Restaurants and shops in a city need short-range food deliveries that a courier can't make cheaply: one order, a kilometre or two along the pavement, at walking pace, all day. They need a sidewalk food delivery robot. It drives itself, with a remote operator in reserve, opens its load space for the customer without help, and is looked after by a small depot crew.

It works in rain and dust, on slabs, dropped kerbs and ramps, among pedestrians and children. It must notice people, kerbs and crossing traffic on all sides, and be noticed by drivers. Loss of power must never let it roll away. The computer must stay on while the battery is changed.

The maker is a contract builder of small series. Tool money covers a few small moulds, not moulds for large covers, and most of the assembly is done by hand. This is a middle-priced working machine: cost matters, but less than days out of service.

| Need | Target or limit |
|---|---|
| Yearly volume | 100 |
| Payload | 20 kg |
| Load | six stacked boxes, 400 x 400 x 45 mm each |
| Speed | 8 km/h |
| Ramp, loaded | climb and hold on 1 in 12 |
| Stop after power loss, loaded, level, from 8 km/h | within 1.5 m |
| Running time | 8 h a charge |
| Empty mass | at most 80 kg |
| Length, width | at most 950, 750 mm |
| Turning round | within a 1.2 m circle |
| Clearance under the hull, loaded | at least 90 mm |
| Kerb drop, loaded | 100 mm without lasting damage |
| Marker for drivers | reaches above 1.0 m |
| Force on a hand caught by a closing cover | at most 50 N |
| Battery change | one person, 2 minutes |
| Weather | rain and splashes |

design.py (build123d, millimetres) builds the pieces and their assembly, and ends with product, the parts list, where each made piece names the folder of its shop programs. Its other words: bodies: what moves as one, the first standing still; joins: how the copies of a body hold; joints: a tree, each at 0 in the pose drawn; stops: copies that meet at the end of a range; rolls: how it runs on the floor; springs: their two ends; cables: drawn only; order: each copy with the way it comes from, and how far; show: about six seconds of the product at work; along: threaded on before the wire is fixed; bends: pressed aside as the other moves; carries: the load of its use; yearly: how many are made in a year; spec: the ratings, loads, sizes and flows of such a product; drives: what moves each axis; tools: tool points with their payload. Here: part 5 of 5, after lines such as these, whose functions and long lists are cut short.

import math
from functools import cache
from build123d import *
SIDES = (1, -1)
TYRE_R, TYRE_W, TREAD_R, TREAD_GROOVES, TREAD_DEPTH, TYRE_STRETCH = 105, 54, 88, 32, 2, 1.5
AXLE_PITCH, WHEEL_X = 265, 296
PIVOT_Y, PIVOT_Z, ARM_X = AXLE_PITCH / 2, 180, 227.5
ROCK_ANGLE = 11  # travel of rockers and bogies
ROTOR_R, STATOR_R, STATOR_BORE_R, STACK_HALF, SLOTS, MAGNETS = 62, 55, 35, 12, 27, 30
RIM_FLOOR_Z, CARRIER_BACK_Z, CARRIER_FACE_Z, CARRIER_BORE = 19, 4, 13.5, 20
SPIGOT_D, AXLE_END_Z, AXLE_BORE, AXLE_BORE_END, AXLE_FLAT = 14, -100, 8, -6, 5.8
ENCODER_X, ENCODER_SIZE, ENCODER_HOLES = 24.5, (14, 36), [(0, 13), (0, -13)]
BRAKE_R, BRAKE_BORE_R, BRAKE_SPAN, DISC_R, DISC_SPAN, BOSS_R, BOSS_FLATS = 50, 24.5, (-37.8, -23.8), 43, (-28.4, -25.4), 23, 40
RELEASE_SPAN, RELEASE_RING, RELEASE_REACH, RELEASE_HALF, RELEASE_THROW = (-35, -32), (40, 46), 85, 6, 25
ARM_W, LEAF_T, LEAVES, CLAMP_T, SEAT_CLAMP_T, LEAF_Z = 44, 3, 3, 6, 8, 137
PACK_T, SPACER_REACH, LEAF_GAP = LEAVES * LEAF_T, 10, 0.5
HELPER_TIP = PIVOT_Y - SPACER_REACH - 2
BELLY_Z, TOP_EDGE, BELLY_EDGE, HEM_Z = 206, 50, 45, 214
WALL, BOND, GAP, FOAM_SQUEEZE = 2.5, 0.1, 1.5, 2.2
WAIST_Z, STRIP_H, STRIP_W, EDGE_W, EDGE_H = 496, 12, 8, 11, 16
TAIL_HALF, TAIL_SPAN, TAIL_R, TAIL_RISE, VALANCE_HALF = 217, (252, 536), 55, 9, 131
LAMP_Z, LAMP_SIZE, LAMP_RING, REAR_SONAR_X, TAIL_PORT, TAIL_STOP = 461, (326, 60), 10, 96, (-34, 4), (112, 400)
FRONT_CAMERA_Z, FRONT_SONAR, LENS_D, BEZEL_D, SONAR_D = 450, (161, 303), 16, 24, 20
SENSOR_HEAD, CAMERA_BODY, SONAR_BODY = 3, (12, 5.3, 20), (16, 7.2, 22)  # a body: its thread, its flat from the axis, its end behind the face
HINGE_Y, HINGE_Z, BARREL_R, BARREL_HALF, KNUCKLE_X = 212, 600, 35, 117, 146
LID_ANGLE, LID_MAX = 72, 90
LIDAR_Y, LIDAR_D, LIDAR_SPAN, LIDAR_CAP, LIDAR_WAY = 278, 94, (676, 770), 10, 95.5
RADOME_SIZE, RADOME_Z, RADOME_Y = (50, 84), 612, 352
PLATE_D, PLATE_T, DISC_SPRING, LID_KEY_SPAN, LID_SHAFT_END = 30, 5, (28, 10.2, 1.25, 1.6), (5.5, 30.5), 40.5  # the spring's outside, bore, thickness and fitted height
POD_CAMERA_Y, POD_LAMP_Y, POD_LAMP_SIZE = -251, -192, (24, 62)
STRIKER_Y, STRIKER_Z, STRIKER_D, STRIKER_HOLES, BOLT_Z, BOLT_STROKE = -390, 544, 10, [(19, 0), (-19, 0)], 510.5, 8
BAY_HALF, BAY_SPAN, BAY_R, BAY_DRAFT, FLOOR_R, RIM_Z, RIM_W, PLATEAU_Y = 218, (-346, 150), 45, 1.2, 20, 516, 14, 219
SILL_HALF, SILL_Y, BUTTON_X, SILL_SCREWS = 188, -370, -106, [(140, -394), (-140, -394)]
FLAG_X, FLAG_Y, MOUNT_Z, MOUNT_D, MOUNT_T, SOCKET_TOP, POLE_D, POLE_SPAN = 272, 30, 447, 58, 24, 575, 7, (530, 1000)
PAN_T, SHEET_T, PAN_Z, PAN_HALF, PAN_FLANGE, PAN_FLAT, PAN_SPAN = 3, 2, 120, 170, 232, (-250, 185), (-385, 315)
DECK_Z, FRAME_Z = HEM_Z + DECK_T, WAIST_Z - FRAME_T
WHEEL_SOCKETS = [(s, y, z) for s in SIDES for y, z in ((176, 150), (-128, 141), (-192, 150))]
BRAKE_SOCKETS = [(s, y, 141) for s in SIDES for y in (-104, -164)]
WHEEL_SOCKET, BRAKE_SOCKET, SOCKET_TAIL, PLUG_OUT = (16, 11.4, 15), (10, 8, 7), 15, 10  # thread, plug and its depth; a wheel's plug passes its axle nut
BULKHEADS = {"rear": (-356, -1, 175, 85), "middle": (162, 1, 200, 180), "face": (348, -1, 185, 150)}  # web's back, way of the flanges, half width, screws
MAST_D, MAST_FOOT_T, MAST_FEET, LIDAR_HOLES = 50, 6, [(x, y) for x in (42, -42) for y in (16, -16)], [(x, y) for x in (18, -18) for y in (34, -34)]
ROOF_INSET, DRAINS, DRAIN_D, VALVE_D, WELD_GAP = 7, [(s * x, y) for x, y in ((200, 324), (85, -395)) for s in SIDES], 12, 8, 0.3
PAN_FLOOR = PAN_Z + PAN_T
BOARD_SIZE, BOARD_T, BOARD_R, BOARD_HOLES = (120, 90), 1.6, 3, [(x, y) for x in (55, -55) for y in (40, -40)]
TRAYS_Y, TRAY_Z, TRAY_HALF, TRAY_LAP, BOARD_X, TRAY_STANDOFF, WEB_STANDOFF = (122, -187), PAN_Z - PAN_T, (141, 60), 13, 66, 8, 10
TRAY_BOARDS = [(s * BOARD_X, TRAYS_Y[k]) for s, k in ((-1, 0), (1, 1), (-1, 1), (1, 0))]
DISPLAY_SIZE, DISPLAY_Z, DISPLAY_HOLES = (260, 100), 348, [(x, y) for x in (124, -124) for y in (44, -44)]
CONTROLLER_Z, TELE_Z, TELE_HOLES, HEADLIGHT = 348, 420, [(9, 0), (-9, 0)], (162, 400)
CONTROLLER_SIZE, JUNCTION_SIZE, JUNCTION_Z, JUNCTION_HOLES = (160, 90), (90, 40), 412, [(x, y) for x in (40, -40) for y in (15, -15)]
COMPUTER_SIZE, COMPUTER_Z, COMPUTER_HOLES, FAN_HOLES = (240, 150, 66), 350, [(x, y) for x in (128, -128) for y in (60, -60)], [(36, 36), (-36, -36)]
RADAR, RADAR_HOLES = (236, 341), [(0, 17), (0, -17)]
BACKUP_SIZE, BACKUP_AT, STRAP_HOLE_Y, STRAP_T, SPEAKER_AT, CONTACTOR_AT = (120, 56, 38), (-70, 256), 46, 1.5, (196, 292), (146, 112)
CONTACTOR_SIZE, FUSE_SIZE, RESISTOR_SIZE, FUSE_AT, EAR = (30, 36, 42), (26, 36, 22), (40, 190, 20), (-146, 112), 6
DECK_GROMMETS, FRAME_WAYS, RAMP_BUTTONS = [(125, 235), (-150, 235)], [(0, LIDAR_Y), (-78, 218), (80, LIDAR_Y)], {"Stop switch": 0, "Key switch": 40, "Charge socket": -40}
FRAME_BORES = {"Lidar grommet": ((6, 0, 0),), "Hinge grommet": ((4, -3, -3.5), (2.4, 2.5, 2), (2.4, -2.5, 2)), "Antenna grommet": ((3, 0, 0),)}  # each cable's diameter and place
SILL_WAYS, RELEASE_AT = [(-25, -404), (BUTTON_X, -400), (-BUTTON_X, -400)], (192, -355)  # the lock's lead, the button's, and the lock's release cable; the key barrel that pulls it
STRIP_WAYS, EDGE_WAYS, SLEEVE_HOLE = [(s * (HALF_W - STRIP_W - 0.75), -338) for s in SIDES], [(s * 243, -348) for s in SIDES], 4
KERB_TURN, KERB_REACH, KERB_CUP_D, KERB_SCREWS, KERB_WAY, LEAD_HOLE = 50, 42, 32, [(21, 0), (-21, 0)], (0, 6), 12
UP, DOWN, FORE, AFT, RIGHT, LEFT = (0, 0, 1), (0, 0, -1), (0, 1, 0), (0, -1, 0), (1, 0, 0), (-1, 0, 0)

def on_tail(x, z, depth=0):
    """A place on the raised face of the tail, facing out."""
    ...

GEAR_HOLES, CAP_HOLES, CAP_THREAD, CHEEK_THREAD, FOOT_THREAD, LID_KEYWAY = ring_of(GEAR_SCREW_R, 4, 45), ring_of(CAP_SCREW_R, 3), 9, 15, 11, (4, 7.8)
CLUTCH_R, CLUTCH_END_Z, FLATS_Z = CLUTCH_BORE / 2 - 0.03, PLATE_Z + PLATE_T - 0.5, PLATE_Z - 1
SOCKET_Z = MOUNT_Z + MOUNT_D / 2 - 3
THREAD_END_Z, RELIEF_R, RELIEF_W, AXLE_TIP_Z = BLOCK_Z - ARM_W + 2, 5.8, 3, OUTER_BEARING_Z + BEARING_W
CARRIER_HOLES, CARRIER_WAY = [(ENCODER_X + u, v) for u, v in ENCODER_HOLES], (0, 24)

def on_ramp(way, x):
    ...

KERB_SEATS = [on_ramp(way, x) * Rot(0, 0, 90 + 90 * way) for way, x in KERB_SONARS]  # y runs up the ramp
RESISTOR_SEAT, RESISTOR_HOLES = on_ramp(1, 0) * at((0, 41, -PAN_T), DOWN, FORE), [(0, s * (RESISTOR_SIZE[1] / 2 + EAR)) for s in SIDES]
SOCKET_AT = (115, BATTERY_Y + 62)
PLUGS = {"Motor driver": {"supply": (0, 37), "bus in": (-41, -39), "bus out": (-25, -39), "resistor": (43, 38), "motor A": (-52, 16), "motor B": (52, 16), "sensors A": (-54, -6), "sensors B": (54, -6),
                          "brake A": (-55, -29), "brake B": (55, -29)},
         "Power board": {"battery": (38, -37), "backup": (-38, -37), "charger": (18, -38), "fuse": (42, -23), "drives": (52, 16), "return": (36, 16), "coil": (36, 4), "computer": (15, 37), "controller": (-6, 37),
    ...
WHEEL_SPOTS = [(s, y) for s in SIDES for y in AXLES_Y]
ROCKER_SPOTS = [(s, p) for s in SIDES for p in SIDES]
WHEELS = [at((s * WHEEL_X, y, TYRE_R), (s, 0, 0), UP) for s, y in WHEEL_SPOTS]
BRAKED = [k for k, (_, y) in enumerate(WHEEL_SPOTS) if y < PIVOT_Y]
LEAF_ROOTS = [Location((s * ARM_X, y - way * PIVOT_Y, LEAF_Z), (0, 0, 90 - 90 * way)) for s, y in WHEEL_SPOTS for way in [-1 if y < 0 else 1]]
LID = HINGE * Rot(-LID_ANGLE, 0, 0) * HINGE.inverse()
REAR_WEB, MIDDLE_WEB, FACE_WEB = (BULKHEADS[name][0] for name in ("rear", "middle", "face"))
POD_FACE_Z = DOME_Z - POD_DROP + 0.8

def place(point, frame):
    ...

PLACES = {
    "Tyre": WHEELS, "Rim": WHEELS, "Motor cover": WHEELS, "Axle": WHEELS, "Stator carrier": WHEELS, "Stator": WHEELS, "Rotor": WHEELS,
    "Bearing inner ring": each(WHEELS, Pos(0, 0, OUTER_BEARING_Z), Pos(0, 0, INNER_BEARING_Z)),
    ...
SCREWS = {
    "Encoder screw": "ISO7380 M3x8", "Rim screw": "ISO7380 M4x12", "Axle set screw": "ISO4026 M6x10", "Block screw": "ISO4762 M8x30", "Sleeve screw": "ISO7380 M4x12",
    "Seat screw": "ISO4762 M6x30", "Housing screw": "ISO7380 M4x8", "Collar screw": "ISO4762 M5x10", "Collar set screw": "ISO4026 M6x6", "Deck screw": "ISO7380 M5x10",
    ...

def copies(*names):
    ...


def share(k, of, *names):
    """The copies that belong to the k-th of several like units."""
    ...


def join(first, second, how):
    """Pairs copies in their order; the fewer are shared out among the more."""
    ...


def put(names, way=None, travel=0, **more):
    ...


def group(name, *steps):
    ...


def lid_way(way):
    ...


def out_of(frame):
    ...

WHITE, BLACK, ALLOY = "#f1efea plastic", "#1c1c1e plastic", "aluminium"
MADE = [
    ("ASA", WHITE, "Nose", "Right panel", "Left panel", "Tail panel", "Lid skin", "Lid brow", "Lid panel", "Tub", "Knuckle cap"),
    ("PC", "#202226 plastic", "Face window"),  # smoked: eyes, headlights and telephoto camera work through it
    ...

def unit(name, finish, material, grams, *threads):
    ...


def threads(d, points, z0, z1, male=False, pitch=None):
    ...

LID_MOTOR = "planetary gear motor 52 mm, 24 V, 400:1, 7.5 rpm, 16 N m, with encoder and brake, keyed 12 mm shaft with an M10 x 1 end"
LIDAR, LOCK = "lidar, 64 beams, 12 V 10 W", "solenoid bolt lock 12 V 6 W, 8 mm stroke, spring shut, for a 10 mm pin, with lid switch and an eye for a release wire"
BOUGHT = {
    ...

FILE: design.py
    "Strip sleeve": unit("single-wire seal for a 4 mm hole, wire of 1.2 mm", "grey rubber", "silicone", 0.1),
    "Cooling pad": unit("thermal gap pad 84 x 26 x 5", "grey rubber", "silicone", 28),
    "Battery": unit("lithium-ion battery pack 36 V 40 Ah, 30 A, 70 A for 10 s, cased, with protection board, fuse and thermistor", BLACK, "lithium cells", 6700),
    "Battery socket": unit("blind-mate battery socket 70 A, 2 poles and 4 signals", BLACK, "PA6-GF30", 30),
    "Backup battery": unit("lithium-ion battery pack 25.2 V 3.5 Ah, with fuse, thermistor and a protection board that stops charging outside 0 to 45 C", "blue plastic", "lithium cells", 400),
    "Main fuse": unit("bolt-down fuse 58 V 60 A in a covered holder", BLACK, "PBT-GF30", 45), "Brake resistor": unit("aluminium-housed braking resistor 10 ohm, rated 150 W", ALLOY, "aluminium", 300),
    "Contactor": unit("DC contactor 48 V 60 A, 24 V coil", BLACK, "PBT-GF30", 110), "Speaker": unit("sealed speaker 50 mm, 8 ohm 3 W", BLACK, "steel", 45),
    "Computer": unit("embedded computer 12 V 45 W with LTE, Wi-Fi, GNSS, IMU and camera inputs, finned case with mounting ears", ALLOY, "aluminium", 2600,
                     threads(4, FAN_HOLES, COMPUTER_SIZE[2], COMPUTER_SIZE[2] - 8)),
    "Fan": unit("fan 80 x 25, 12 V 2 W", BLACK, "PBT-GF30", 80), "Radar": unit("radar module 77 GHz, 12 V 3 W, CAN", BLACK, "PBT-GF30", 90, threads(3, RADAR_HOLES, 0, 6)),
    "Telephoto camera": unit("telephoto camera module, M12 lens, 12 V 1 W", BLACK, "aluminium", 25, threads(3, TELE_HOLES, 0, 6)),
    "Headlight": unit("LED headlight module 12 V 3 W", "clear", "aluminium", 25, threads(3, TELE_HOLES, 0, 6)),
    "Camera": unit("sealed fisheye camera, head 16 mm with its gasket, body M12 x 1 with a flat, 12 V 1 W", "#0c0c10 plastic", "aluminium", 12, threads(12, [(0, 0)], -SENSOR_HEAD, -CAMERA_BODY[2], True)),
    "Sonar": unit("sealed ultrasonic sensor, range 2.5 m, head 20 mm with its gasket, body M16 x 1 with a flat, 12 V", "#101012 plastic", "PBT-GF30", 12, threads(16, [(0, 0)], -SENSOR_HEAD, -SONAR_BODY[2], True)),
    "Camera nut": unit("hex lock nut M12x1, 14 across flats, 2.5 high", "nickel", "brass", 1.2, threads(12, [(0, 0)], 0, 2.5)),
    "Sonar nut": unit("hex lock nut M16x1, 19 across flats, 3 high", "nickel", "brass", 2.8, threads(16, [(0, 0)], 0, 3)),
    **dict.fromkeys(("Stop switch", "Tail stop switch"), unit("latching stop button 19 mm with a 32 mm mushroom head, sealed, normally closed, 24 V 5 A", "red plastic", "stainless steel", 22, threads(19, [(0, 0)], 0, -30, True))),
    "Key switch": unit("sealed key switch 19 mm, one pole, three positions, 48 V 1 A", "stainless steel", "stainless steel", 30, threads(19, [(0, 0)], 0, -30, True)),
    "Charge socket": unit("sealed charging socket 19 mm with cap, 2 poles, 60 V 5 A", BLACK, "PA6-GF30", 18, threads(19, [(0, 0)], 0, -30, True)),
    "Release barrel": unit("sealed emergency release key cylinder 19 mm, mechanical, pulls its Bowden wire 12 mm", "stainless steel", "stainless steel", 45, threads(19, [(0, 0)], 0, -30, True)),
    "Close button": unit("sealed push button 19 mm, 12 V 3 A", "#e6e4df plastic", "stainless steel", 22, threads(19, [(0, 0)], 0, -30, True)),
    "Button nut": unit("hex lock nut M19x1, 22 across flats, 2.5 high", "nickel", "brass", 3.2, threads(19, [(0, 0)], 0, 2.5)),
    "Lid motor": unit(LID_MOTOR, "steel", "steel", 1250, threads(5, GEAR_HOLES, 0, -10)), "Lid motor shaft": unit(LID_MOTOR, "steel", "steel", 50, threads(10, [(0, 0)], CLUTCH_END_Z, LID_SHAFT_END, True, 1)),
    "Inner lining": unit("friction washer 44 x 20 x 1.5, coefficient 0.4", "dark grey plastic", "friction lining", 4),
    "Outer lining": unit("friction washer 30 x 20 x 1.5, coefficient 0.4", "dark grey plastic", "friction lining", 1),
    "Disc spring": unit("disc spring 28 x 10.2 x 1.25, free height 2.05, 1500 N at 1.6", "blackened steel", "spring steel", 5), "Clutch nut": {"bought": "ISO4035 M10x1"},
    "Lidar": unit(LIDAR, "#101216 plastic", "aluminium", 640, threads(4, LIDAR_HOLES, 0, 8)), "Lidar cap": unit(LIDAR, ALLOY, "aluminium", 60),
    "Antenna": unit("adhesive GNSS and LTE antenna", BLACK, "ABS", 25),
    "Tail LED tape": unit("adhesive LED tape, red, 12 V 3 W", "red plastic", "polyimide", 8), "Side LED tape": unit("adhesive LED tape, blue, 12 V 2 W", WHITE, "polyimide", 5),
    "Flag pole": unit("flag whip, pultruded fibreglass tube 7 x 5 x 470", BLACK, "fibreglass", 17),
    "Flag lamp": unit("LED rod 5 x 84, red, 12 V 1 W", "red plastic", "PC", 2), "Bay lamp": unit("LED lamp 24 x 62, 12 V 2 W", "#8b8b8d plastic", "PC", 14),
    "Lock": unit(LOCK, "zinc steel", "steel", 110), "Lock bolt": unit(LOCK, "steel", "steel", 8),
}
PLANNED_THREADS = {"Axle": [{"male": True, "d": SPIGOT_D, "pitch": 1.5, "from": [0, 0, AXLE_END_Z], "to": [0, 0, THREAD_END_Z]}]}

WHEEL_NAMES = [f"{row} {side}" for side in ("right", "left") for row in ("front", "middle", "rear")]
ROCKER_NAMES = [f"{side} {kind}" for side in ("right", "left") for kind in ("front arm", "bogie")]
ROCKER_OF = [0, 1, 1, 2, 3, 3]
FLEX_ARM, FLEX_RANGE = 75, (-1.5, 6.5)  # the leaves bend along their free length
LID_PIECES = ["Lid skin", "Lid brow", "Lid panel", "Right rib", "Left rib", "Right post", "Left post", "Striker block", "Lid seal", "Striker plate", "Striker pin", "Striker screw", "Rib screw", "Hinge screw",
              "Panel screw", "Pod", "Pod screw", "Bay lamp", "Lid motor shaft", "Lid key", "Drive arm", "Idle arm", "Hinge bush", "Right knuckle", "Left knuckle", "Knuckle screw", "Knuckle cap",
              "Lid seam", "Clutch hub", "Inner lining", "Outer lining", "Clutch plate", "Disc spring", "Clutch nut"]  # the clutch slips only under a hand, and has no joint


def of_brake(k, *names):
    """The copies that go with the brake of the k-th wheel, if it has one."""
    return share(BRAKED.index(k), len(BRAKED), *names) if k in BRAKED else []


def washer_of(k):
    return [] if k in BRAKED else share(k // 3, 2, "Axle washer")


bodies = {"chassis": ["Pan-1"], "lid": copies(*LID_PIECES) + ["Camera-5", "Camera nut-5"], "lock bolt": ["Lock bolt-1"]}
joints = [{"name": "lid", "type": "hinge", "on": "chassis", "moves": "lid", "at": [0, HINGE_Y, HINGE_Z], "axis": LEFT, "range": [-LID_ANGLE, LID_MAX - LID_ANGLE], "after": {"lock": BOLT_STROKE},
           "holds_by": ["Lid motor-1", "Lid motor shaft-1"]},
          {"name": "lock", "type": "slide", "on": "chassis", "moves": "lock bolt", "at": [20, STRIKER_Y, BOLT_Z], "axis": RIGHT, "range": [0, BOLT_STROKE]}]
drives = [{"joint": "lid", "by": ["Lid motor-1", "Lid motor shaft-1"], "rated": 16, "peak": 18, "speed": 45, "brake": True},  # the clutch limits the gear's 24 N m
          {"joint": "lock", "by": ["Lock-1", "Lock bolt-1"], "rated": 8, "peak": 15, "speed": 80}]
stops, bends, springs = [], [], []

for k, (name, (s, p)) in enumerate(zip(ROCKER_NAMES, ROCKER_SPOTS)):
    bodies[name] = share(k, 4, "Rocker", "Housing", "Seat clamp", "Seat screw", "Housing screw", "Pivot bush") + (share(k // 2, 2, "Packing") if p > 0 else [])
    joints.append({"name": name, "type": "hinge", "on": "chassis", "moves": name, "at": [s * ARM_X, p * PIVOT_Y, PIVOT_Z], "axis": RIGHT, "range": [-ROCK_ANGLE, ROCK_ANGLE]})
    rear, rocker = 3 * (k // 2) + 1, f"Rocker-{k + 1}"
    if p > 0:
        bump = [f"Bump stop-{k // 2 + 1}", f"Sleeve-{rear}"]
        bends += [[f"Spring buffer-{k // 2 + 1}", rocker], bump]
        stops += [{"joint": name, "at": -ROCK_ANGLE, "between": [rocker, f"Stop buffer-{rear}"]}, {"joint": name, "at": ROCK_ANGLE, "between": bump[::-1]}]
    else:
        stops += [{"joint": name, "at": way * ROCK_ANGLE, "between": [rocker, f"Stop buffer-{rear + n}"]} for n, way in ((1, 1), (2, -1))]
for k, (name, (s, y)) in enumerate(zip(WHEEL_NAMES, WHEEL_SPOTS)):
    arm, carrier, wheel, way = ROCKER_NAMES[ROCKER_OF[k]], f"{name} carrier", f"{name} wheel", -1 if y < 0 else 1
    bodies[carrier] = share(k, 6, "Axle block", "Axle", "Stator carrier", "Stator", "Bearing inner ring", "Carrier key", "Encoder board", "Encoder screw", "Lead sleeve", "Axle seal",
                            "Axle nut", "Axle set screw", "Block spacer", "Block clamp", "Block screw", "Sleeve", "Sleeve screw", "Leaf")
    bodies[carrier] += washer_of(k) + of_brake(k, "Brake", "Brake flange", "Brake screw", "Brake dowel")
    bodies[wheel] = share(k, 6, "Rim", "Tyre", "Motor cover", "Rotor", "Bearing outer ring", "Shaft seal", "Cover O-ring", "Encoder ring", "Rim screw", "Tyre ring", "Ring screw") + of_brake(k, "Brake disc")
    joints += [{"name": f"{name} leaf", "type": "hinge", "on": arm, "moves": carrier, "at": [s * ARM_X, y - way * FLEX_ARM, LEAF_Z + LEAF_T / 2], "axis": [way, 0, 0], "range": FLEX_RANGE, "flexes": f"Leaf-{k + 1}"},
               {"name": wheel, "type": "hinge", "on": carrier, "moves": wheel, "at": [s * WHEEL_X, y, TYRE_R], "axis": LEFT}]
    for layer, helper in enumerate(share(k, 6, "Helper leaf"), 1):
        root, tip = (list(place((0, v, (layer + 0.5) * LEAF_T), LEAF_ROOTS[k])) for v in (LEAF_GAP, HELPER_TIP))
        bodies[arm].append(helper)
        springs.append({"copy": helper, "from": [arm, root], "to": [carrier, tip]})
    drives.append({"joint": wheel, "by": share(k, 6, "Stator", "Rotor"), "rated": 5, "peak": 14, "speed": 1260, "brake": k in BRAKED})  # direct drive
    if k in BRAKED:
        release, pair = f"{name} brake release", of_brake(k, "Brake lever", "Brake")
        bodies[release] = pair[:1]
        joints.append({"name": release, "type": "hinge", "on": carrier, "moves": release, "at": [s * (WHEEL_X + sum(RELEASE_SPAN) / 2), y, TYRE_R], "axis": [s, 0, 0], "range": [0, RELEASE_THROW], "holds_by": pair})

joins = [pair for first, second, how in [
    ("Tyre", "Rim", "press"),  # stretched 2% over its seat; its ribs carry the torque
    ("Rotor", "Rim", "glue"), ("Encoder ring", "Rim", "glue"), ("Stator", "Stator carrier", "glue"), ("Stator carrier", "Axle", "glue"), ("Bearing inner ring", "Axle", "glue"),  # retaining compound
    ("Carrier key", "Axle", "press"), ("Brake dowel", "Brake flange", "press"), (copies("Bearing outer ring")[::2], "Rim", "press"), (copies("Bearing outer ring")[1::2], "Motor cover", "press"), ("Shaft seal", "Motor cover", "press"),
    ("Axle seal", "Axle", "press"), ("Lead sleeve", "Stator carrier", "press"), ("Strip sleeve", "Top frame", "press"),
    ("Pivot bush", "Rocker", "press"), ("Hinge bush", "Idle arm", "press"), ("Lid key", "Lid motor shaft", "press"),
    ("Lidar O-ring", "Turret", "press"), ("Wheel plug", "Wheel socket", "press"), ("Brake plug", "Brake socket", "press"),
    ("Pan nut M5", "Pan", "press"), ("Pan nut M4", "Pan", "press"), ("Tray nut", "Pan", "press"), ("Tray standoff", "Board tray", "press"), ("Deck nut", "Deck", "press"),  # clinched
    ("Frame nut", "Top frame", "press"), ("Web standoff", "Face bulkhead", "press"), ("Bulkhead nut", copies("Rear bulkhead", "Middle bulkhead", "Face bulkhead"), "press"),  # clinched
    ("Resistor nut", "Pan", "press"), ("Hatch nut", "Deck", "press"), ("Computer nut", "Middle bulkhead", "press"), ("Junction standoff", "Rear bulkhead", "press"),  # clinched
    ("Mast tube", "Mast foot", "weld"), ("Mast tube", "Mast head", "weld"),
    (copies("Radome", "Hinge cover", "Right leg", "Left leg"), "Turret", "glue"), (copies("Face window", "Right window", "Left window", "Right vent", "Left vent", "Nose cleat"), "Nose", "glue"),
    (copies("Chin cleat", "Right hanger", "Left hanger"), "Nose", "glue"), ("Camera bezel", "Face window", "glue"), ("Tail bezel", "Tail strip", "glue"), ("Lid seam", copies("Lid skin", "Lid brow"), "glue"),
    ("Top cleat", copies("Right panel", "Left panel"), "glue"), ("Foot cleat", copies("Right panel", "Left panel"), "glue"), ("Light strip", copies("Right panel", "Left panel"), "glue"),
    (copies("Tail post", "Lamp housing"), "Tail panel", "glue"), (copies("Tail light", "Tail strip"), "Lamp housing", "glue"), ("Sonar bezel", "Face window", "glue"),
    (copies("Right rib", "Left rib", "Right post", "Left post", "Striker block"), "Lid skin", "glue"), (copies("Right rib", "Left rib"), "Lid brow", "glue"),
    ("Flag socket", "Flag mount", "glue"), ("Flag pole", "Flag socket", "glue"), ("Flag", "Flag pole", "glue"), ("Flag lamp", "Flag", "glue"),
    ("Battery socket", "Battery cradle", "glue"), ("Air duct", "Air scoop", "glue"), ("Divider", "Divider binding", "glue"),
    # Bedded in an elastic sealant, which also keeps the water out; a knife frees them:
    ("Speaker", "Deck", "glue"), ("Bay lamp", "Pod", "glue"),
    # Stuck with their own adhesive backs:
    ("Antenna", "Radome", "glue"), ("Side LED tape", "Light strip", "glue"), ("Tail LED tape", "Lamp housing", "glue"), ("Gutter seal", "Tub", "glue"), ("Lid seal", "Lid panel", "glue"),
    (copies("Roof seal", "Tail seal", "Tub seal"), "Top frame", "glue"), (copies("Hatch gasket", "Battery pad"), "Battery hatch", "glue"), ("Floor mat", "Tub", "glue"), ("Flashing gasket", "Hinge cover", "glue"),
    ("Knuckle cap", copies("Right knuckle", "Left knuckle"), "glue"), (copies("Cooling pad")[:1], ["Board tray-1"], "glue"), (copies("Cooling pad")[1:], ["Board tray-2"], "glue"),
    ("Backup battery", "Deck", "glue"),  # hook-and-loop tape under its strap
    ("Liner binding", "Liner", "sew"), ("Divider binding", "Liner", "sew"), ("Liner", "Liner floor", "sew"), ("Liner floor", "Floor mat", "rests"), ("Tub", "Deck", "rests"), ("Battery", "Battery cradle", "rests"),
    ("Drain valve", "Board tray", "snap"), ("Tub plug", "Tub", "snap"), ("Deck grommet", "Deck", "snap"), (copies(*FRAME_BORES, "Sill grommet", "Drain hose"), "Top frame", "snap"),
] for pair in join(first, second, how)]


def wheel_steps(k):
    out, back, name = (WHEEL_SPOTS[k][0], 0, 0), (-WHEEL_SPOTS[k][0], 0, 0), WHEEL_NAMES[k]
    rings = share(k, 6, "Bearing inner ring", "Bearing outer ring")
    mine = lambda piece, *how: put(share(k, 6, piece), *how)
    brake = [put(of_brake(k, "Brake flange")), put(of_brake(k, "Brake dowel"), back, 15), put(of_brake(k, "Brake", "Brake disc", "Brake lever"), out, 15), put(of_brake(k, "Brake screw"), back, 15)]
    return [*([group(f"{name} brake", *brake)] if k in BRAKED else []),
            group(f"{name} stator", mine("Axle"), mine("Carrier key", DOWN, 15), mine("Stator carrier", out, 45), mine("Stator", back, 125), mine("Encoder board", out, 25), mine("Encoder screw", out, 25),
                  mine("Lead sleeve", out, 15), mine("Axle seal", back, 15)),
            group(f"{name} cover", mine("Motor cover"), put(rings[1::2], out, 20), mine("Shaft seal", back, 15), mine("Cover O-ring", out, 10)),
            group(f"{name} wheel", mine("Rim"), mine("Encoder ring", back, 45), mine("Rotor", back, 40), put(rings[::2], back, 55), put(f"@{name} stator", back, 60),
                  put(f"@{name} cover", back, 95), mine("Rim screw", back, 20), mine("Tyre", back, 130), mine("Tyre ring", back, 85), mine("Ring screw", back, 20), put(washer_of(k) or f"@{name} brake", back, 85))]


def rocker_steps(k):
    out, back = (ROCKER_SPOTS[k][0], 0, 0), (-ROCKER_SPOTS[k][0], 0, 0)
    bushes, ends = share(k, 4, "Pivot bush"), [n for n in range(6) if ROCKER_OF[n] == k]
    at_ends = lambda piece, *how: put([c for n in ends for c in share(n, 6, piece)], *how)
    packing = [c for c in copies("Packing") if c in bodies[ROCKER_NAMES[k]]]
    pack = [put([share(n, 6, "Leaf", "Helper leaf")[layer] for n in ends] + packing[layer:layer + 1], DOWN, 20) for layer in reversed(range(LEAVES))]
    return group(ROCKER_NAMES[k], put(share(k, 4, "Rocker")), put(bushes[:1], out, 20), put(bushes[1:], back, 20), *pack, put(share(k, 4, "Seat clamp"), DOWN, 20), put(share(k, 4, "Seat screw"), DOWN, 40),
                 at_ends("Axle block", DOWN, 20), at_ends("Block spacer", UP, 20), at_ends("Block clamp", UP, 20), at_ends("Block screw", UP, 40), at_ends("Sleeve", UP, 100), at_ends("Sleeve screw", back, 20))


def on_tray(k, each_board, *names):
    """The copies that go with the boards of the k-th tray."""
    return [c for n, c in enumerate(copies(*names)) if TRAY_BOARDS[n // each_board][1] == TRAYS_Y[k]]


def tray_steps(k):
    return group(f"tray {k + 1}", put(share(k, 2, "Board tray")), put(share(k, 2, "Tray standoff"), DOWN, 15), put(share(k, 2, "Drain valve"), UP, 15), put(on_tray(k, 1, "Cooling pad"), UP, 20),
                 put(on_tray(k, 1, "Motor driver", "Power board"), UP, 30), put(on_tray(k, 4, "Tray board screw"), UP, 15))


def from_each_side(name, travel, sign=1):
    """The first half of the copies comes from the right, the second from the left."""
    return [put(share(k, 2, name), (sign * s, 0, 0), travel) for k, s in enumerate(SIDES)]


def sensor_steps(name, *which):
    """Each sensor from outside, then its nut from behind."""
    return [put(f"{piece}-{k + 1}", out_of(PLACES[piece][k]), 50) for k in which for piece in (name, f"{name} nut")]


def holder_steps(k):
    inside = out_of(PLACES["Sonar grommet"][k])
    return [put(f"Sonar grommet-{k + 1}", inside, 15), put(f"@kerb sonar {k + 1}", out_of(KERB_SEATS[k]), 20), put(share(k, len(KERB_SEATS), "Holder screw"), inside, 20)]


def panel_steps(k):
    inside = (-SIDES[k], 0, 0)
    flag = [put("Flag mount", RIGHT, 20), put("Flag backing", LEFT, 20), put("Mount screw", LEFT, 20), put("@flag", UP, 30)] if k == 0 else []
    return group(("right panel", "left panel")[k], put(("Right panel", "Left panel")[k]), put(share(k, 2, "Top cleat"), inside, 30), put(share(k, 2, "Foot cleat"), inside, 40), *flag)


LID_UP, LID_DOWN, NUTS = lid_way(UP), lid_way(DOWN), copies("Bulkhead nut")
order = [
    *[step for k in range(6) for step in wheel_steps(k)], *[rocker_steps(k) for k in range(4)],
    *[group(f"{name} bulkhead", put(f"{name.capitalize()} bulkhead"), put(NUTS[4 * k:4 * k + 2], UP, 10), put(NUTS[4 * k + 2:4 * k + 4], DOWN, 10), *more) for k, (name, more) in enumerate({
        "rear": [put("Junction standoff", FORE, 15), put("Junction board", AFT, 30), put("Junction screw", AFT, 12)],
        "middle": [put("Computer nut", AFT, 10), put("Computer", FORE, 60), put("Computer screw", FORE, 15), put("Fan", FORE, 30), put("Fan screw", FORE, 35), put("Radar", FORE, 30), put("Radar screw", AFT, 12)],
        "face": [put(copies("Web standoff")[:4], AFT, 15), put(copies("Web standoff")[4:], FORE, 15), put(copies("Telephoto camera", "Headlight"), FORE, 20), put("Module screw", AFT, 12),
                 put("Display board", FORE, 30), put("Display screw", FORE, 12), put("Body controller", AFT, 40), put("Controller screw", AFT, 12)]}.items())],
    tray_steps(0), tray_steps(1), group("air duct", put("Air scoop"), put("Air duct", RIGHT, 15)),
    group("deck", put("Deck"), put(copies("Deck nut", "Hatch nut"), DOWN, 10), put("Deck grommet", UP, 10), put("Speaker", UP, 20), put("Backup battery", UP, 20), put("Backup strap", UP, 50), put("Strap screw", UP, 12),
          *[put(f"@{name} bulkhead", UP, 60) for name in BULKHEADS], put("Bulkhead screw", DOWN, 15)),
    group("mast", put("Mast foot"), put("Mast tube", UP, 20), put("Mast head", UP, 20), put(copies("Lidar", "Lidar cap"), UP, 20), put("Lidar screw", DOWN, 15)),
    group("lid motor", put(copies("Lid motor", "Lid motor shaft")), put("Lid key", LID_UP, 10)),
    group("lid drive", put("Hinge cheek-1"), put("@lid motor", LEFT, 45), put(share(0, 2, "Motor screw"), RIGHT, 25)),
    group("lid bearing", put("Hinge cheek-2"), put("Hinge pin", RIGHT, 45), put(share(1, 2, "Motor screw"), LEFT, 25)),
    group("radome", put("Radome"), put("Antenna", AFT, 15)),
    group("turret", put("Turret"), put("Hinge cover", AFT, 60), put("Right leg", DOWN, 30), put("Left leg", DOWN, 30), put("@radome", FORE, 25), put("Lidar O-ring", UP, 15)),
    group("top frame", put("Top frame"), put("Frame nut", DOWN, 10), put(copies(*FRAME_BORES, "Sill grommet", "Strip sleeve", "Roof seal", "Tail seal", "Tub seal"), UP, 10),
          put("@lid drive", UP, 20), put("@lid bearing", UP, 20), put("Cheek screw", DOWN, 22), put("@mast", UP, 150), put("Mast screw", UP, 15),
          put(copies("Lock", "Lock bolt"), UP, 20), put("Lock screw", UP, 15)),
    *[group(f"kerb sonar {k + 1}", put(f"Sonar holder-{k + 1}"), *sensor_steps("Sonar", k + 4)) for k in range(len(KERB_SEATS))],
    group("face", put("Face window"), put("Sonar bezel", FORE, 15), *sensor_steps("Camera", 0), *sensor_steps("Sonar", 0, 1), put("Camera bezel", FORE, 15)),
    group("nose", put("Nose"), put("@face", AFT, 280), put("Right vent", LEFT, 30), put("Left vent", RIGHT, 30), put("Right window", LEFT, 30), put("Left window", RIGHT, 30),
          *sensor_steps("Camera", 2, 3), put(copies("Nose cleat")[::2] + copies("Right hanger"), LEFT, 30), put(copies("Nose cleat")[1::2] + copies("Left hanger"), RIGHT, 30),
          put("Chin cleat", AFT, 40)),
    group("tail", put("Tail panel"), put("Lamp housing", FORE, 30), put("Tail LED tape", AFT, 20), put(copies("Tail light", "Tail strip"), AFT, 20),
          *sensor_steps("Camera", 1), *sensor_steps("Sonar", 2, 3), put("Tail bezel", AFT, 15),
          put("Tail stop switch", out_of(on_tail(*TAIL_STOP)), 40), put("Button nut-6", out_of(PLACES["Button nut"][5]), 35), put("Tail post", FORE, 30)),
    group("flag", put("Flag pole"), put("Flag lamp", UP, 10), put("Flag", UP, 130), put("Flag socket", DOWN, 50)),
    panel_steps(0), panel_steps(1),
    group("sill", put("Sill"), put("Close button", UP, 40), put("Button nut-1", DOWN, 40)),
    group("tub", put("Tub"), put("@sill", UP, 30), put("Sill screw", DOWN, 20), put("Floor mat", UP, 310)),
    group("hatch", put("Battery hatch"), put(copies("Hatch gasket", "Battery pad"), DOWN, 20)),
    group("liner", put("Liner floor"), put("Liner", UP, 20), put("Divider binding", UP, 300), put("Divider", AFT, 20), put("Liner binding", UP, 20)),
    group("lid", put("Lid skin"), put(copies("Right rib", "Left rib", "Right post", "Left post", "Striker block"), LID_DOWN, 70), put("Lid brow", LID_UP, 70), put("Lid seam", in_place="poured"),
          put("Striker pin", LID_DOWN, 10), put("Striker plate", LID_DOWN, 50), put("Striker screw", LID_DOWN, 20)),
    group("pod", put("Pod"), *sensor_steps("Camera", 4), put("Bay lamp", LID_DOWN, 30)),
    group("lid panel", put("Lid panel"), put("@pod", LID_DOWN, 30), put("Pod screw", LID_UP, 20), put("Lid seal", LID_DOWN, 20)),
    group("idle arm", put("Idle arm"), put("Hinge bush", RIGHT, 20)),

    put("Pan"), put(copies("Pan nut M5", "Pan nut M4"), DOWN, 15), put("Tray nut", UP, 15), put("Resistor nut", out_of(on_ramp(1, 0)), 15), put("Battery cradle", UP, 100), put("Battery socket", UP, 60),
    *[step for name in ("Wheel socket", "Brake socket") for step in from_each_side(name, 20) + from_each_side(f"{name} nut", 20, -1)],
    *[step for k in range(len(KERB_SEATS)) for step in holder_steps(k)], put(copies(*RAMP_BUTTONS), out_of(on_ramp(-1, 0)), 35),
    put(copies("Button nut")[1:4], out_of(PLACES["Button nut"][1]), 30), put("Brake resistor", out_of(RESISTOR_SEAT), 30), put("Resistor screw", out_of(RESISTOR_SEAT), 15),
    *from_each_side("Pivot collar", 70), *from_each_side("Collar screw", 15, -1), put(copies("Contactor", "Main fuse"), UP, 100), put("Floor screw", UP, 15),
    put("Pivot shaft", RIGHT, 530), put("Collar set screw", DOWN, 12),
    put("@deck", UP, 30), put("Deck screw", UP, 15), put(copies("Spring buffer", "Stop buffer", "Bump stop"), DOWN, 20), put("Buffer nut", UP, 15),
    put("Release barrel", DOWN, 40), put("Button nut-5", UP, 30), put("@air duct", path=[[0, 3, 0], [-320, 3, 0]]), put("Duct screw", DOWN, 20),
    put("@top frame", UP, 30), put("Frame screw", UP, 15), put("Drain hose", UP, 300), put("@turret", UP, 290), put("Turret screw", UP, 15),
    put("@nose", FORE, 280), put("Nose screw", UP, 20), put("Chin screw", DOWN, 20), put("@right panel", RIGHT, 140), put("@left panel", LEFT, 140), put("Foot cleat screw", DOWN, 20),
    put("Light strip", UP, 20), put("Side LED tape", UP, 20), put("Valance", AFT, 80), put(copies("Tail screw")[4:], FORE, 20),
    put("Tub spacer", UP, 20), put("@tub", UP, 580), put("Tub screw", UP, 30), put("Top cleat screw", UP, 22), put("Gutter seal", UP, 20),
    put("Flashing gasket", AFT, 20), put("Flashing", AFT, 20), put("Flashing screw", AFT, 15),
    # The leads of sill, lock, strips and flag are plugged into the junction board before the tail shuts it in
    put("@tail", AFT, 90), put(copies("Tail screw")[:4], FORE, 40), put("Tub plug", FORE, 15),
    # The front arms go on hanging down, clear of their spring buffers
    *[put(f"@{name}", (s, 0, 0), 70) for name, (s, _) in zip(ROCKER_NAMES, ROCKER_SPOTS)], *from_each_side("Circlip", 15), *from_each_side("Housing", 70), put("Housing screw", DOWN, 50),
    *[put(f"@{name} wheel", (s, 0, 0), 80) for name, (s, _) in zip(WHEEL_NAMES, WHEEL_SPOTS)], *from_each_side("Axle nut", 12, -1), put("Axle set screw", DOWN, 15),
    *from_each_side("Wheel plug", 18), *from_each_side("Brake plug", 12),
    *[put(name, RIGHT, 40) for name in ("Clutch hub", "Inner lining", "Drive arm", "Outer lining", "Clutch plate", "Disc spring", "Clutch nut")], put("@idle arm", LEFT, 25),
    put("@lid", lid_way(AFT), 140), put("Rib screw", LID_DOWN, 30), put("Right knuckle", RIGHT, 40), put("Left knuckle", LEFT, 40), *from_each_side("Knuckle screw", 18), *from_each_side("Knuckle cap", 10),
    put("@lid panel", LID_DOWN, 60), put(copies("Panel screw", "Hinge screw"), LID_DOWN, 18),
    put("@tray 1", DOWN, 50), put("@tray 2", DOWN, 50), put("Tray screw", DOWN, 15),
    put("Battery", UP, 400), put("@hatch", UP, 330), put("Hatch screw", UP, 330), put("@liner", path=[[0, 0, 4], [0, -4, 300], [0, -500, 330]]),
]


CABLE_STEP = 110


def cable(d, finish, *points):
    """Points lie on the chassis unless a body is named before them."""
    named = [p if isinstance(p[0], str) else ("chassis", p) for p in points]
    named = named[:1] + [(body, Vector(a) + (Vector(b) - Vector(a)) * (k / n)) for (_, a), (body, b) in zip(named, named[1:]) for n in [math.ceil(math.dist(a, b) / CABLE_STEP)] for k in range(1, n + 1)]
    spots = [Vector(p) for _, p in named]
    steps = [b - a for a, b in zip(spots, spots[1:])]
    ways = [(a / a.length ** 2 + b / b.length ** 2).normalized() for a, b in zip([steps[0], *steps], [*steps, steps[-1]])]
    return {"d": d, "finish": finish, "through": [[body, [round(v, 1) for v in p], [round(v, 3) for v in w]] for (body, p), w in zip(named, ways)]}


def plug(name, which, k=0, height=12):
    return place((*PLUGS[name][which], height), PLACES[name][k])


def over(name, which, k=0):
    """The last two points of a cable that comes down on a plug."""
    return plug(name, which, k, 26), plug(name, which, k)


def driver_plug(k, which):
    """The last two points of a lead from the k-th wheel's socket to its driver."""
    return over("Motor driver", f"{which} {'BBAAAB'[k]}", (0, 1, 1, 0, 2, 2)[k])


def into_plug(spot, way, r):
    """A quarter turn of radius r into a plug on the pan's wall, for a cable that comes along y."""
    s, y, z = spot
    return [(s * (PAN_HALF + PLUG_OUT + r * math.sin(a)), y - way * r * (1 - math.cos(a)), z) for a in map(math.radians, (90, 45, 0))]


def motor_cables(k):
    """From the winding to the wheel's plug, and from its socket to the driver."""
    (s, y), carrier, (_, v, z) = WHEEL_SPOTS[k], f"{WHEEL_NAMES[k]} carrier", WHEEL_SOCKETS[k]
    w, tail = math.copysign(1, v - y), s * (PAN_HALF - SOCKET_TAIL)
    in_hub = [(carrier, place(p, WHEELS[k])) for p in ((-STATOR_BORE_R, 0, -10), (-20, 0, -7), (-7, 0, -9), (0, 0, -22), (0, 0, -30), (0, 0, AXLE_END_Z + 8), (0, 0, AXLE_END_Z))]
    inside = [[(125, 173, 156), (20, 166, 160)], [(132, -142, 156)], [(130, -198, 158), (50, -196, 162)], [(-128, 166, 157)], [(-132, -142, 156)], [(-130, -198, 158), (-50, -196, 162)]][k]
    return [cable(5, "black rubber", *in_hub, (carrier, (s * 184, y + w * 14, TYRE_R + 3)), (s * 190, v - w * 36, z - 14), *into_plug(WHEEL_SOCKETS[k], w, 15)),
            cable(5, "black rubber", (tail, v, z), (tail - s * 8, v, z), *inside, *driver_plug(k, "motor"))]


def brake_cables(k):
    """From the coil under the sleeve to the brake's plug, and from its socket to the driver."""
    (s, y), carrier, spot = WHEEL_SPOTS[k], f"{WHEEL_NAMES[k]} carrier", BRAKE_SOCKETS[BRAKED.index(k)]
    w, tail, (_, v, z) = math.copysign(1, spot[1] - y), s * (PAN_HALF - SOCKET_TAIL), spot
    under = [(carrier, (s * x, y + w * u, TYRE_R + h)) for x, u, h in ((WHEEL_X + BRAKE_SPAN[0], 42, -19), (245, 42, -19), (202, 42, -19), (190, 50, -10))]
    inside = [(s * 146.5, v - 9, z + 4), (s * 145, v - 22, 156), (s * 132, -205, 166)] if w < 0 else [(s * 130, v - 12, 160), (s * 40, -210, 164)]
    return [cable(3, "black rubber", *under, (s * 190, v - w * 26, z - 12), *into_plug(spot, w, 9)),
            cable(3, "black rubber", (tail, v, z), (tail - s * 5, v - 1.5, z + 1), *inside, *driver_plug(k, "brake"))]


def in_lid(*points):
    return [("lid", place(p, LID)) for p in points]


def through_deck(k, dx=0):
    x, y = DECK_GROMMETS[k]
    return (x + dx, y - 22, 178), (x + dx, y, HEM_Z - 10), (x + dx, y, DECK_Z + 12)


def through_frame(name, bore=0):
    """Upward through one bore of a sealing grommet."""
    _, u, v = FRAME_BORES[name][bore]
    return [place((u, v, z), PLACES[name][0]) for z in (-12, -4, 7, 17)]


def from_ramp(name, x, z):
    """The lead of a switch or socket in the rear ramp, forward beside the battery."""
    return *back_of(name, 0, 30), (x - 18, -250, z - 6), (x, -160, z), (x, -110, z), (x, 50, z)


def beside_tub(s, z):
    return (s * 170, 260, z), (s * 222, 185, z), (s * 232, 120, z), (s * 234, -280, z), (s * 205, -368, z)


def driver_feed(k, stud, finish, pole, *way):
    """One of the two wires from the power board's studs to the k-th driver."""
    return cable(4, finish, *over("Power board", stud)[::-1], *[(x, y, z + 0.7 * pole) for x, y, z in way], *[(x + pole, y, z) for x, y, z in over("Motor driver", "supply", k)])


def lid_cable(offset, start, *end):
    return cable(2.4, "black rubber", *start, *through_frame("Hinge grommet", 1 if offset > 0 else 2), (-84, 230, 575), (-88, HINGE_Y + offset, HINGE_Z - 2), (-98, HINGE_Y + offset, HINGE_Z), (-130, HINGE_Y + offset, HINGE_Z),
                 *in_lid((-139, HINGE_Y + offset, HINGE_Z - 3), (-142, HINGE_Y + offset, HINGE_Z - 12), (-142, HINGE_Y + offset, 570), (-143, 200, 554), (-141, 180, 556), (-115, 172, 558), (-70, 120, 564), *end))


# Rails. The main battery (30 to 42 V) and the backup (21 to 29 V) feed the converters through diodes, so the backup gives nothing until the main one is out or flat; a regulator keeps it full.
#   36 V, 60 A: main battery (70 A peak) through the main fuse and the contactor to two studs, on which the wires of the three motor drivers are stacked; 10 A peak a motor.
#     Two PTC thermistors charge the drivers before the contactor closes, and choke themselves to 2 W each on a short.
#     Above 43 V the front driver puts the braking energy into the brake resistor, 185 W. Each driver makes its own 12 V and 3.3 V.
#   36 V, 10 A fused: converters and charge socket.
#   24 V, 5 A: body controller, which makes 12 V (lock, lights, speaker, sonars), 5 V (face) and 3.3 V; and the safe rail.
#   Safe 24 V, 2.8 A, through the watchdog's switch and both stop switches in series (their leads are joined in one plug): contactor coil, wheel brakes (0.33 A each to open, half of it to stay open), lid motor (1.1 A) and its brake.
#     Any of the three, like any loss of power, cuts wheels and lid and lets all brakes close; their hand levers then free the wheels.
#   12 V, 5 A: computer, 45 W.   12 V, 5 A: lidar, radars, cameras, fan.
# Hub motors: phases, Hall sensors and encoder share one cable through the axle to a socket in the pan, and on to a driver channel; each brake has a socket and a driver output of its own.
# Computer, body controller and drivers lie in that order on one CAN line, with a terminator at each end; the sonars talk over LIN.
# Lid motor and encoder, face, front and kerb sonars, headlights, bay lamp and speaker: body controller; lock, close button, safety edges, rear sonars and the other lights reach it over the junction board.
# Lidar, cameras, radars, antenna and fan: computer.
# The key switch has off, run and reserve. In run the robot shuts down when the main battery is flat, unless the body controller holds it on for a change of battery.
# Reserve starts it from the backup, to open the lid; a 42 V charger at the charge socket does so too, and charges both batteries.
# All but the heavy power wires hold several cores. The ties that hold them, and the slack that lets a tray or panel come off, aren't drawn
POWER, SIGNAL, XT60_POLE = "red rubber", "black rubber", 3.6
COMPUTER_TOP, COMPUTER_FOOT, PORT_Y = COMPUTER_Z + COMPUTER_SIZE[1] / 2, COMPUTER_Z - COMPUTER_SIZE[1] / 2, MIDDLE_WEB + 24


def port(x):
    return (x, PORT_Y + 4, COMPUTER_TOP + 18), (x, PORT_Y, COMPUTER_TOP)


def back_of(name, k, depth):
    """The first two points of a sensor's lead."""
    return place((0, 0, -depth), PLACES[name][k]), place((0, 0, -depth - 8), PLACES[name][k])


def from_battery(dx):
    return (SOCKET_AT[0] + dx, SOCKET_AT[1] + 15, 136), (SOCKET_AT[0] + dx, 59, 136)


def junction(which, s):
    """The start of a lead from the junction board: a drip loop under its socket, toward the side s."""
    x, y, z = plug("Junction board", which, 0, 26)
    return *over("Junction board", which)[::-1], (x + s * 4, y - 10, z - 14), (x + s * 24, y - 6, JUNCTION_Z - 38)


def past_drain(which, s):
    """The same, and on between the rear bulkhead and the drain hose."""
    return *junction(which, s), (s * DRAINS[2][0], REAR_WEB - 24, JUNCTION_Z - 30), (s * 108, REAR_WEB - 26, JUNCTION_Z)


RIBBON_Z = CARRIER_FACE_Z + 0.6
ENCODER_LEAD = [(ENCODER_X - 5, 4, CARRIER_FACE_Z + BOARD_T + 0.5), (16, 9, RIBBON_Z + 1.2), (12, 15, RIBBON_Z), (3, 22.5, RIBBON_Z), (*CARRIER_WAY, 11), (*CARRIER_WAY, 2), (-14, 16, -4), (-26, 3, -8), (-STATOR_BORE_R, 3, -10)]
cables = [
    *[c for k in range(6) for c in motor_cables(k)], *[c for k in BRAKED for c in brake_cables(k)],
    *[cable(3, SIGNAL, plug("Motor driver", f"motor {channel}", k), plug("Motor driver", f"motor {channel}", k, 24), plug("Motor driver", f"sensors {channel}", k, 22), plug("Motor driver", f"sensors {channel}", k, 8)) for k in range(3) for channel in "AB"],
    # The encoder's ribbon is stuck to the stator carrier, 3 mm under the turning magnet ring
    *[cable(0.8, SIGNAL, *[(f"{name} carrier", place(p, frame)) for p in ENCODER_LEAD]) for name, frame in zip(WHEEL_NAMES, WHEELS)],
    cable(5, POWER, *from_battery(0), (112, 72, 150), *over("Power board", "battery")),
    cable(7, POWER, *from_battery(-6.5), (92, 70, 146), (-110, 66, 156), (-138, 88, 166), (FUSE_AT[0], 102, PAN_FLOOR + FUSE_SIZE[2])),
    cable(7, SIGNAL, *from_battery(6.5), (121, 80, 154), (112, 116, 162), *over("Power board", "return")),
    cable(7, POWER, (FUSE_AT[0], 118, PAN_FLOOR + FUSE_SIZE[2]), (-138, 112, 172), (-100, 102, 186), (100, 100, 190), (134, 102, 186), (CONTACTOR_AT[0], 104, PAN_FLOOR + CONTACTOR_SIZE[2])),
    cable(4, POWER, place((14, RESISTOR_SIZE[1] / 2, 12), RESISTOR_SEAT), place((14, RESISTOR_SIZE[1] / 2 + 10, 14), RESISTOR_SEAT), (-100, 182, 162), (-40, 168, 166), *over("Motor driver", "resistor")),
    cable(7, POWER, (CONTACTOR_AT[0], 118, PAN_FLOOR + CONTACTOR_SIZE[2]), (138, 116, 168), (124, 126, 160), *over("Power board", "drives")),
    cable(3, SIGNAL, *over("Power board", "coil")[::-1], (118, 114, 150), (CONTACTOR_AT[0] - 15, CONTACTOR_AT[1], 148)),
    *[driver_feed(k, *wire, *way) for wire in (("drives", POWER, XT60_POLE), ("return", SIGNAL, -XT60_POLE)) for k, way in enumerate([
        [(70, 152, 164), (-30, 156, 164)],
        *[[*start, (s * 155, 40, 180), (s * 155, -90, 180), (s * 148, -118, 162), (s * 110, -140, 160)] for s, start in ((1, [(120, 112, 162), (130, 80, 172)]), (-1, [(80, 105, 165), (-120, 72, 168)]))]])],
    cable(4, SIGNAL, *over("Body controller", "bus")[::-1], (-50, 302, 292), (-142, 285, 270), *through_deck(1, -4.5)[::-1], (-132, 165, 166), (-116, 110, 162), *over("Motor driver", "bus in", 0)),
    cable(4, SIGNAL, *over("Motor driver", "bus out", 0)[::-1], (-135, 68, 168), (-155, 30, 168), (-155, -90, 168), (-148, -125, 161), (-135, -215, 170), *over("Motor driver", "bus in", 2)),
    cable(4, SIGNAL, *over("Motor driver", "bus out", 2)[::-1], (-30, -229, 166), *over("Motor driver", "bus in", 1)),
    cable(3, SIGNAL, *from_ramp("Stop switch", 158, 198), (158, 100, 198), (140, 160, 196), (60, 168, 175), *over("Power board", "stop")),
    cable(3, SIGNAL, *back_of("Tail stop switch", 0, 30), (150, -378, 410), *beside_tub(1, 410)[:0:-1], (175, 235, 330), (150, 232, 258), (125, 230, DECK_Z + 12), (125, 230, HEM_Z - 10),
          (118, 205, 190), (95, 186, 186), (62, 168, 180), *over("Power board", "stop")),
    cable(3, SIGNAL, *from_ramp("Key switch", 152, 202), (120, 78, 200), (30, 104, 172), *over("Power board", "key")),
    cable(4, POWER, *from_ramp("Charge socket", 152, 195), (125, 72, 188), (92, 80, 168), *over("Power board", "charger")),
    cable(4, POWER, (BACKUP_AT[0] - BACKUP_SIZE[0] / 2, BACKUP_AT[1], DECK_Z + 25), (-144, 250, 244), *through_deck(1)[::-1], (-110, 160, 166), (-20, 80, 166), *over("Power board", "backup")),
    cable(6, POWER, *over("Power board", "computer")[::-1], (100, 185, 172), *through_deck(0, -3), (112, 205, 255), (108, PORT_Y + 4, COMPUTER_FOOT)),
    cable(6, POWER, *over("Power board", "controller")[::-1], (105, 178, 178), *through_deck(0, 3.5), (100, 280, 262), (20, 300, 300), *over("Body controller", "supply")),
    *[cable(2.5, SIGNAL, *back_of("Sonar", k, 22), *[place((*KERB_WAY, z), KERB_SEATS[k - 4]) for z in (2, -6, -18)], *way, *through_deck(1, 4), (-135, 290, 262), (-105, 308, 285), *over("Body controller", f"sonar {k + 1}"))
      for k in range(4, 9) for way in [[(-120, 205, 188)] if k < 7 else [(-140, -255, 192), (-158, -160, 199), (-158, -110, 199), (-158, 110, 199), (-156, 165, 195)]]],
    cable(2.5, SIGNAL, (*SPEAKER_AT, DECK_Z + 20), (188, 294, 254), (120, 302, 280), (-35, 305, 298), *over("Body controller", "speaker")),
    cable(4, SIGNAL, *over("Body controller", "link")[::-1], (30, 270, 440), *port(30)),
    cable(3, SIGNAL, (40, 245, COMPUTER_Z + 30), (62, 244, 410), *port(60)),
    cable(6, SIGNAL, (0, LIDAR_Y, LIDAR_SPAN[0]), *through_frame("Lidar grommet")[::-1], (0, 230, 462), *port(0)),
    cable(3, SIGNAL, (0, 340, RADOME_Z - 20), (0, 326, 570), (30, 312, 535), *through_frame("Antenna grommet")[::-1], (78, 225, 462), *port(75)),
    cable(4, SIGNAL, (-79, HINGE_Y, HINGE_Z - 12), (-86, 204, 570), *through_frame("Hinge grommet")[::-1], (-55, 270, 440), *over("Body controller", "lid motor")),
    lid_cable(1.25, [*over("Body controller", "lid")[::-1], (-60, 305, 392), (-78, 260, 450)], (-10, POD_LAMP_Y + 30, 566), (0, POD_LAMP_Y, 556), (0, POD_LAMP_Y, POD_FACE_Z + 8)),
    lid_cable(-1.25, [*port(-62)[::-1], (-76, 212, 462)], (-20, POD_CAMERA_Y + 40, 565), (0, POD_CAMERA_Y, 556), (0, POD_CAMERA_Y, POD_FACE_Z + 20)),
    cable(3, SIGNAL, *back_of("Camera", 0, 20), (0, 335, FRONT_CAMERA_Z), (-15, 240, 455), *port(-15)),
    cable(3, SIGNAL, (0, FACE_WEB, TELE_Z), (0, 335, TELE_Z), (-30, 250, 450), *port(-30)),
    *[cable(3, SIGNAL, *back_of("Camera", 2 + k, 20), (s * 212, 172, 470), (s * 150, 195, 455), *port(s * 100)) for k, s in enumerate(SIDES)],
    *[cable(3, SIGNAL, (s * RADAR[0], MIDDLE_WEB + 58, RADAR[1]), (s * 226, 236, RADAR[1] + 10), (s * 160, 225, 430), *port(s * 110)) for s in SIDES],
    *[cable(2.5, SIGNAL, *back_of("Sonar", k, 22), (s * FRONT_SONAR[0], 335, FRONT_SONAR[1]), (s * 100, 302, 312), *over("Body controller", f"sonar {k + 1}")) for k, s in enumerate(SIDES)],
    *[cable(2.5, SIGNAL, (s * HEADLIGHT[0], FACE_WEB, HEADLIGHT[1]), (s * HEADLIGHT[0], 335, HEADLIGHT[1]), (s * 100, 302, 378), *over("Body controller", f"headlight {k + 1}")) for k, s in enumerate(SIDES)],
    cable(4, SIGNAL, plug("Display board", "feed", 0, 0), (95, 335, DISPLAY_Z), (78, 310, 338), *over("Body controller", "face")),
    cable(3, SIGNAL, *port(-90)[::-1], (-130, 225, 452), *beside_tub(-1, 452)[1:], (-110, -378, 458), (-40, -382, 460), *back_of("Camera", 1, 20)[::-1]),
    cable(5, SIGNAL, *over("Body controller", "tail")[::-1], (90, 290, 385), *beside_tub(1, 435), (150, -378, 432), *past_drain("trunk", 1)[::-1]),
    *[cable(2.5, SIGNAL, *past_drain(f"sonar {k + 1}", s), (s * 102, -392, 450), *back_of("Sonar", k, 22)[::-1]) for k, s in zip((2, 3), SIDES)],
    cable(2.5, SIGNAL, *junction("lamp", 1), (46, -404, 410), (50, -415, LAMP_Z - 25), (50, -430, LAMP_Z - 25)),

    cable(2.5, SIGNAL, *junction("lock", -1), (-42, -408, 400), (*SILL_WAYS[0], 470), (*SILL_WAYS[0], 488), (*SILL_WAYS[0], 502), (-21, STRIKER_Y - 5, 511), (-12, STRIKER_Y - 2, 512)),
    cable(2.5, "steel", *back_of("Release barrel", 0, 30), (190, -372, 330), (175, -390, 420), (115, -400, 468), (*SILL_WAYS[2], 488), (*SILL_WAYS[2], 500), (98, -396, 510), (84, STRIKER_Y, BOLT_Z), (70, STRIKER_Y, BOLT_Z)),  # Bowden cable
    cable(2.5, SIGNAL, *past_drain("button", -1), (-110, -398, 465), (*SILL_WAYS[1], 486), (*SILL_WAYS[1], 499), (BUTTON_X, STRIKER_Y - 6, TAIL_SPAN[1] - 30)),
    *[cable(1.2, SIGNAL, *past_drain(f"strip {k + 1}", s), (s * 205, -372, 462), (x, y, 482), (x, y, 489), (x, y, 498), (x, y + 4, 502), (s * 251.4, -330, 502)) for k, (s, (x, y)) in enumerate(zip(SIDES, STRIP_WAYS))],
    *[cable(1.2, SIGNAL, *past_drain(f"edge {k + 1}", s), (s * 205, -375, 462), (*way, 482), (*way, 489), (*way, WAIST_Z + WALL)) for k, (s, way) in enumerate(zip(SIDES, EDGE_WAYS))],
    cable(2, SIGNAL, *past_drain("flag", 1), (150, -378, 420), *beside_tub(1, 420)[:2:-1], (236, 5, 428), (245, FLAG_Y - 3, MOUNT_Z - 9), (254, FLAG_Y, MOUNT_Z - 8), (266, FLAG_Y, MOUNT_Z - 8),
          (FLAG_X, FLAG_Y, MOUNT_Z), (FLAG_X, FLAG_Y, SOCKET_Z), (FLAG_X, FLAG_Y, POLE_SPAN[1])),
]

WHEEL_JOINTS = [f"{name} wheel" for name in WHEEL_NAMES]
product = {
    "name": "Six-wheeled sidewalk delivery robot",
    "yearly": 100,
    "pieces": {**{name: {"folder": name.lower().replace(" ", "_"), "material": material, "finish": finish, **({"threads": PLANNED_THREADS[name]} if name in PLANNED_THREADS else {})} for material, finish, *names in MADE for name in names},
               **BOUGHT, **{name: {"bought": size, "finish": "stainless steel"} for name, size in SCREWS.items()}},
    "bodies": bodies, "joins": joins, "joints": joints, "stops": stops, "bends": bends, "springs": springs, "drives": drives, "cables": cables, "order": order,
    "rolls": {"along": FORE, "wheels": [[joint, f"Tyre-{k + 1}"] for k, joint in enumerate(WHEEL_JOINTS)]},
    "tools": [{"on": "Tub-1", "at": [0, sum(BAY_SPAN) / 2, (DECK_Z + RIM_Z) / 2], "payload_kg": 20}],
    "carries": [{"on": ["Liner floor-1"], "newtons": 200}],
    "show": [{"move": {"lock": BOLT_STROKE}, "seconds": 0.3}, {"move": {"lid": -LID_ANGLE}, "seconds": 1.6}, {"move": {"lock": 0}, "seconds": 0.3}, {"light": True, "seconds": 0.2},
             {"move": {"roll": 700}, "seconds": 2}, {"move": {"lock": BOLT_STROKE}, "seconds": 0.3}, {"move": {"lid": 0}, "seconds": 1.6}],
    # 112 W stand and up to 40 W roll the robot; nine tenths of 1440 Wh last 8.5 hours
    "spec": {"grams": 70000, "volts": 36, "watts": 152, "run_hours": 8},
}
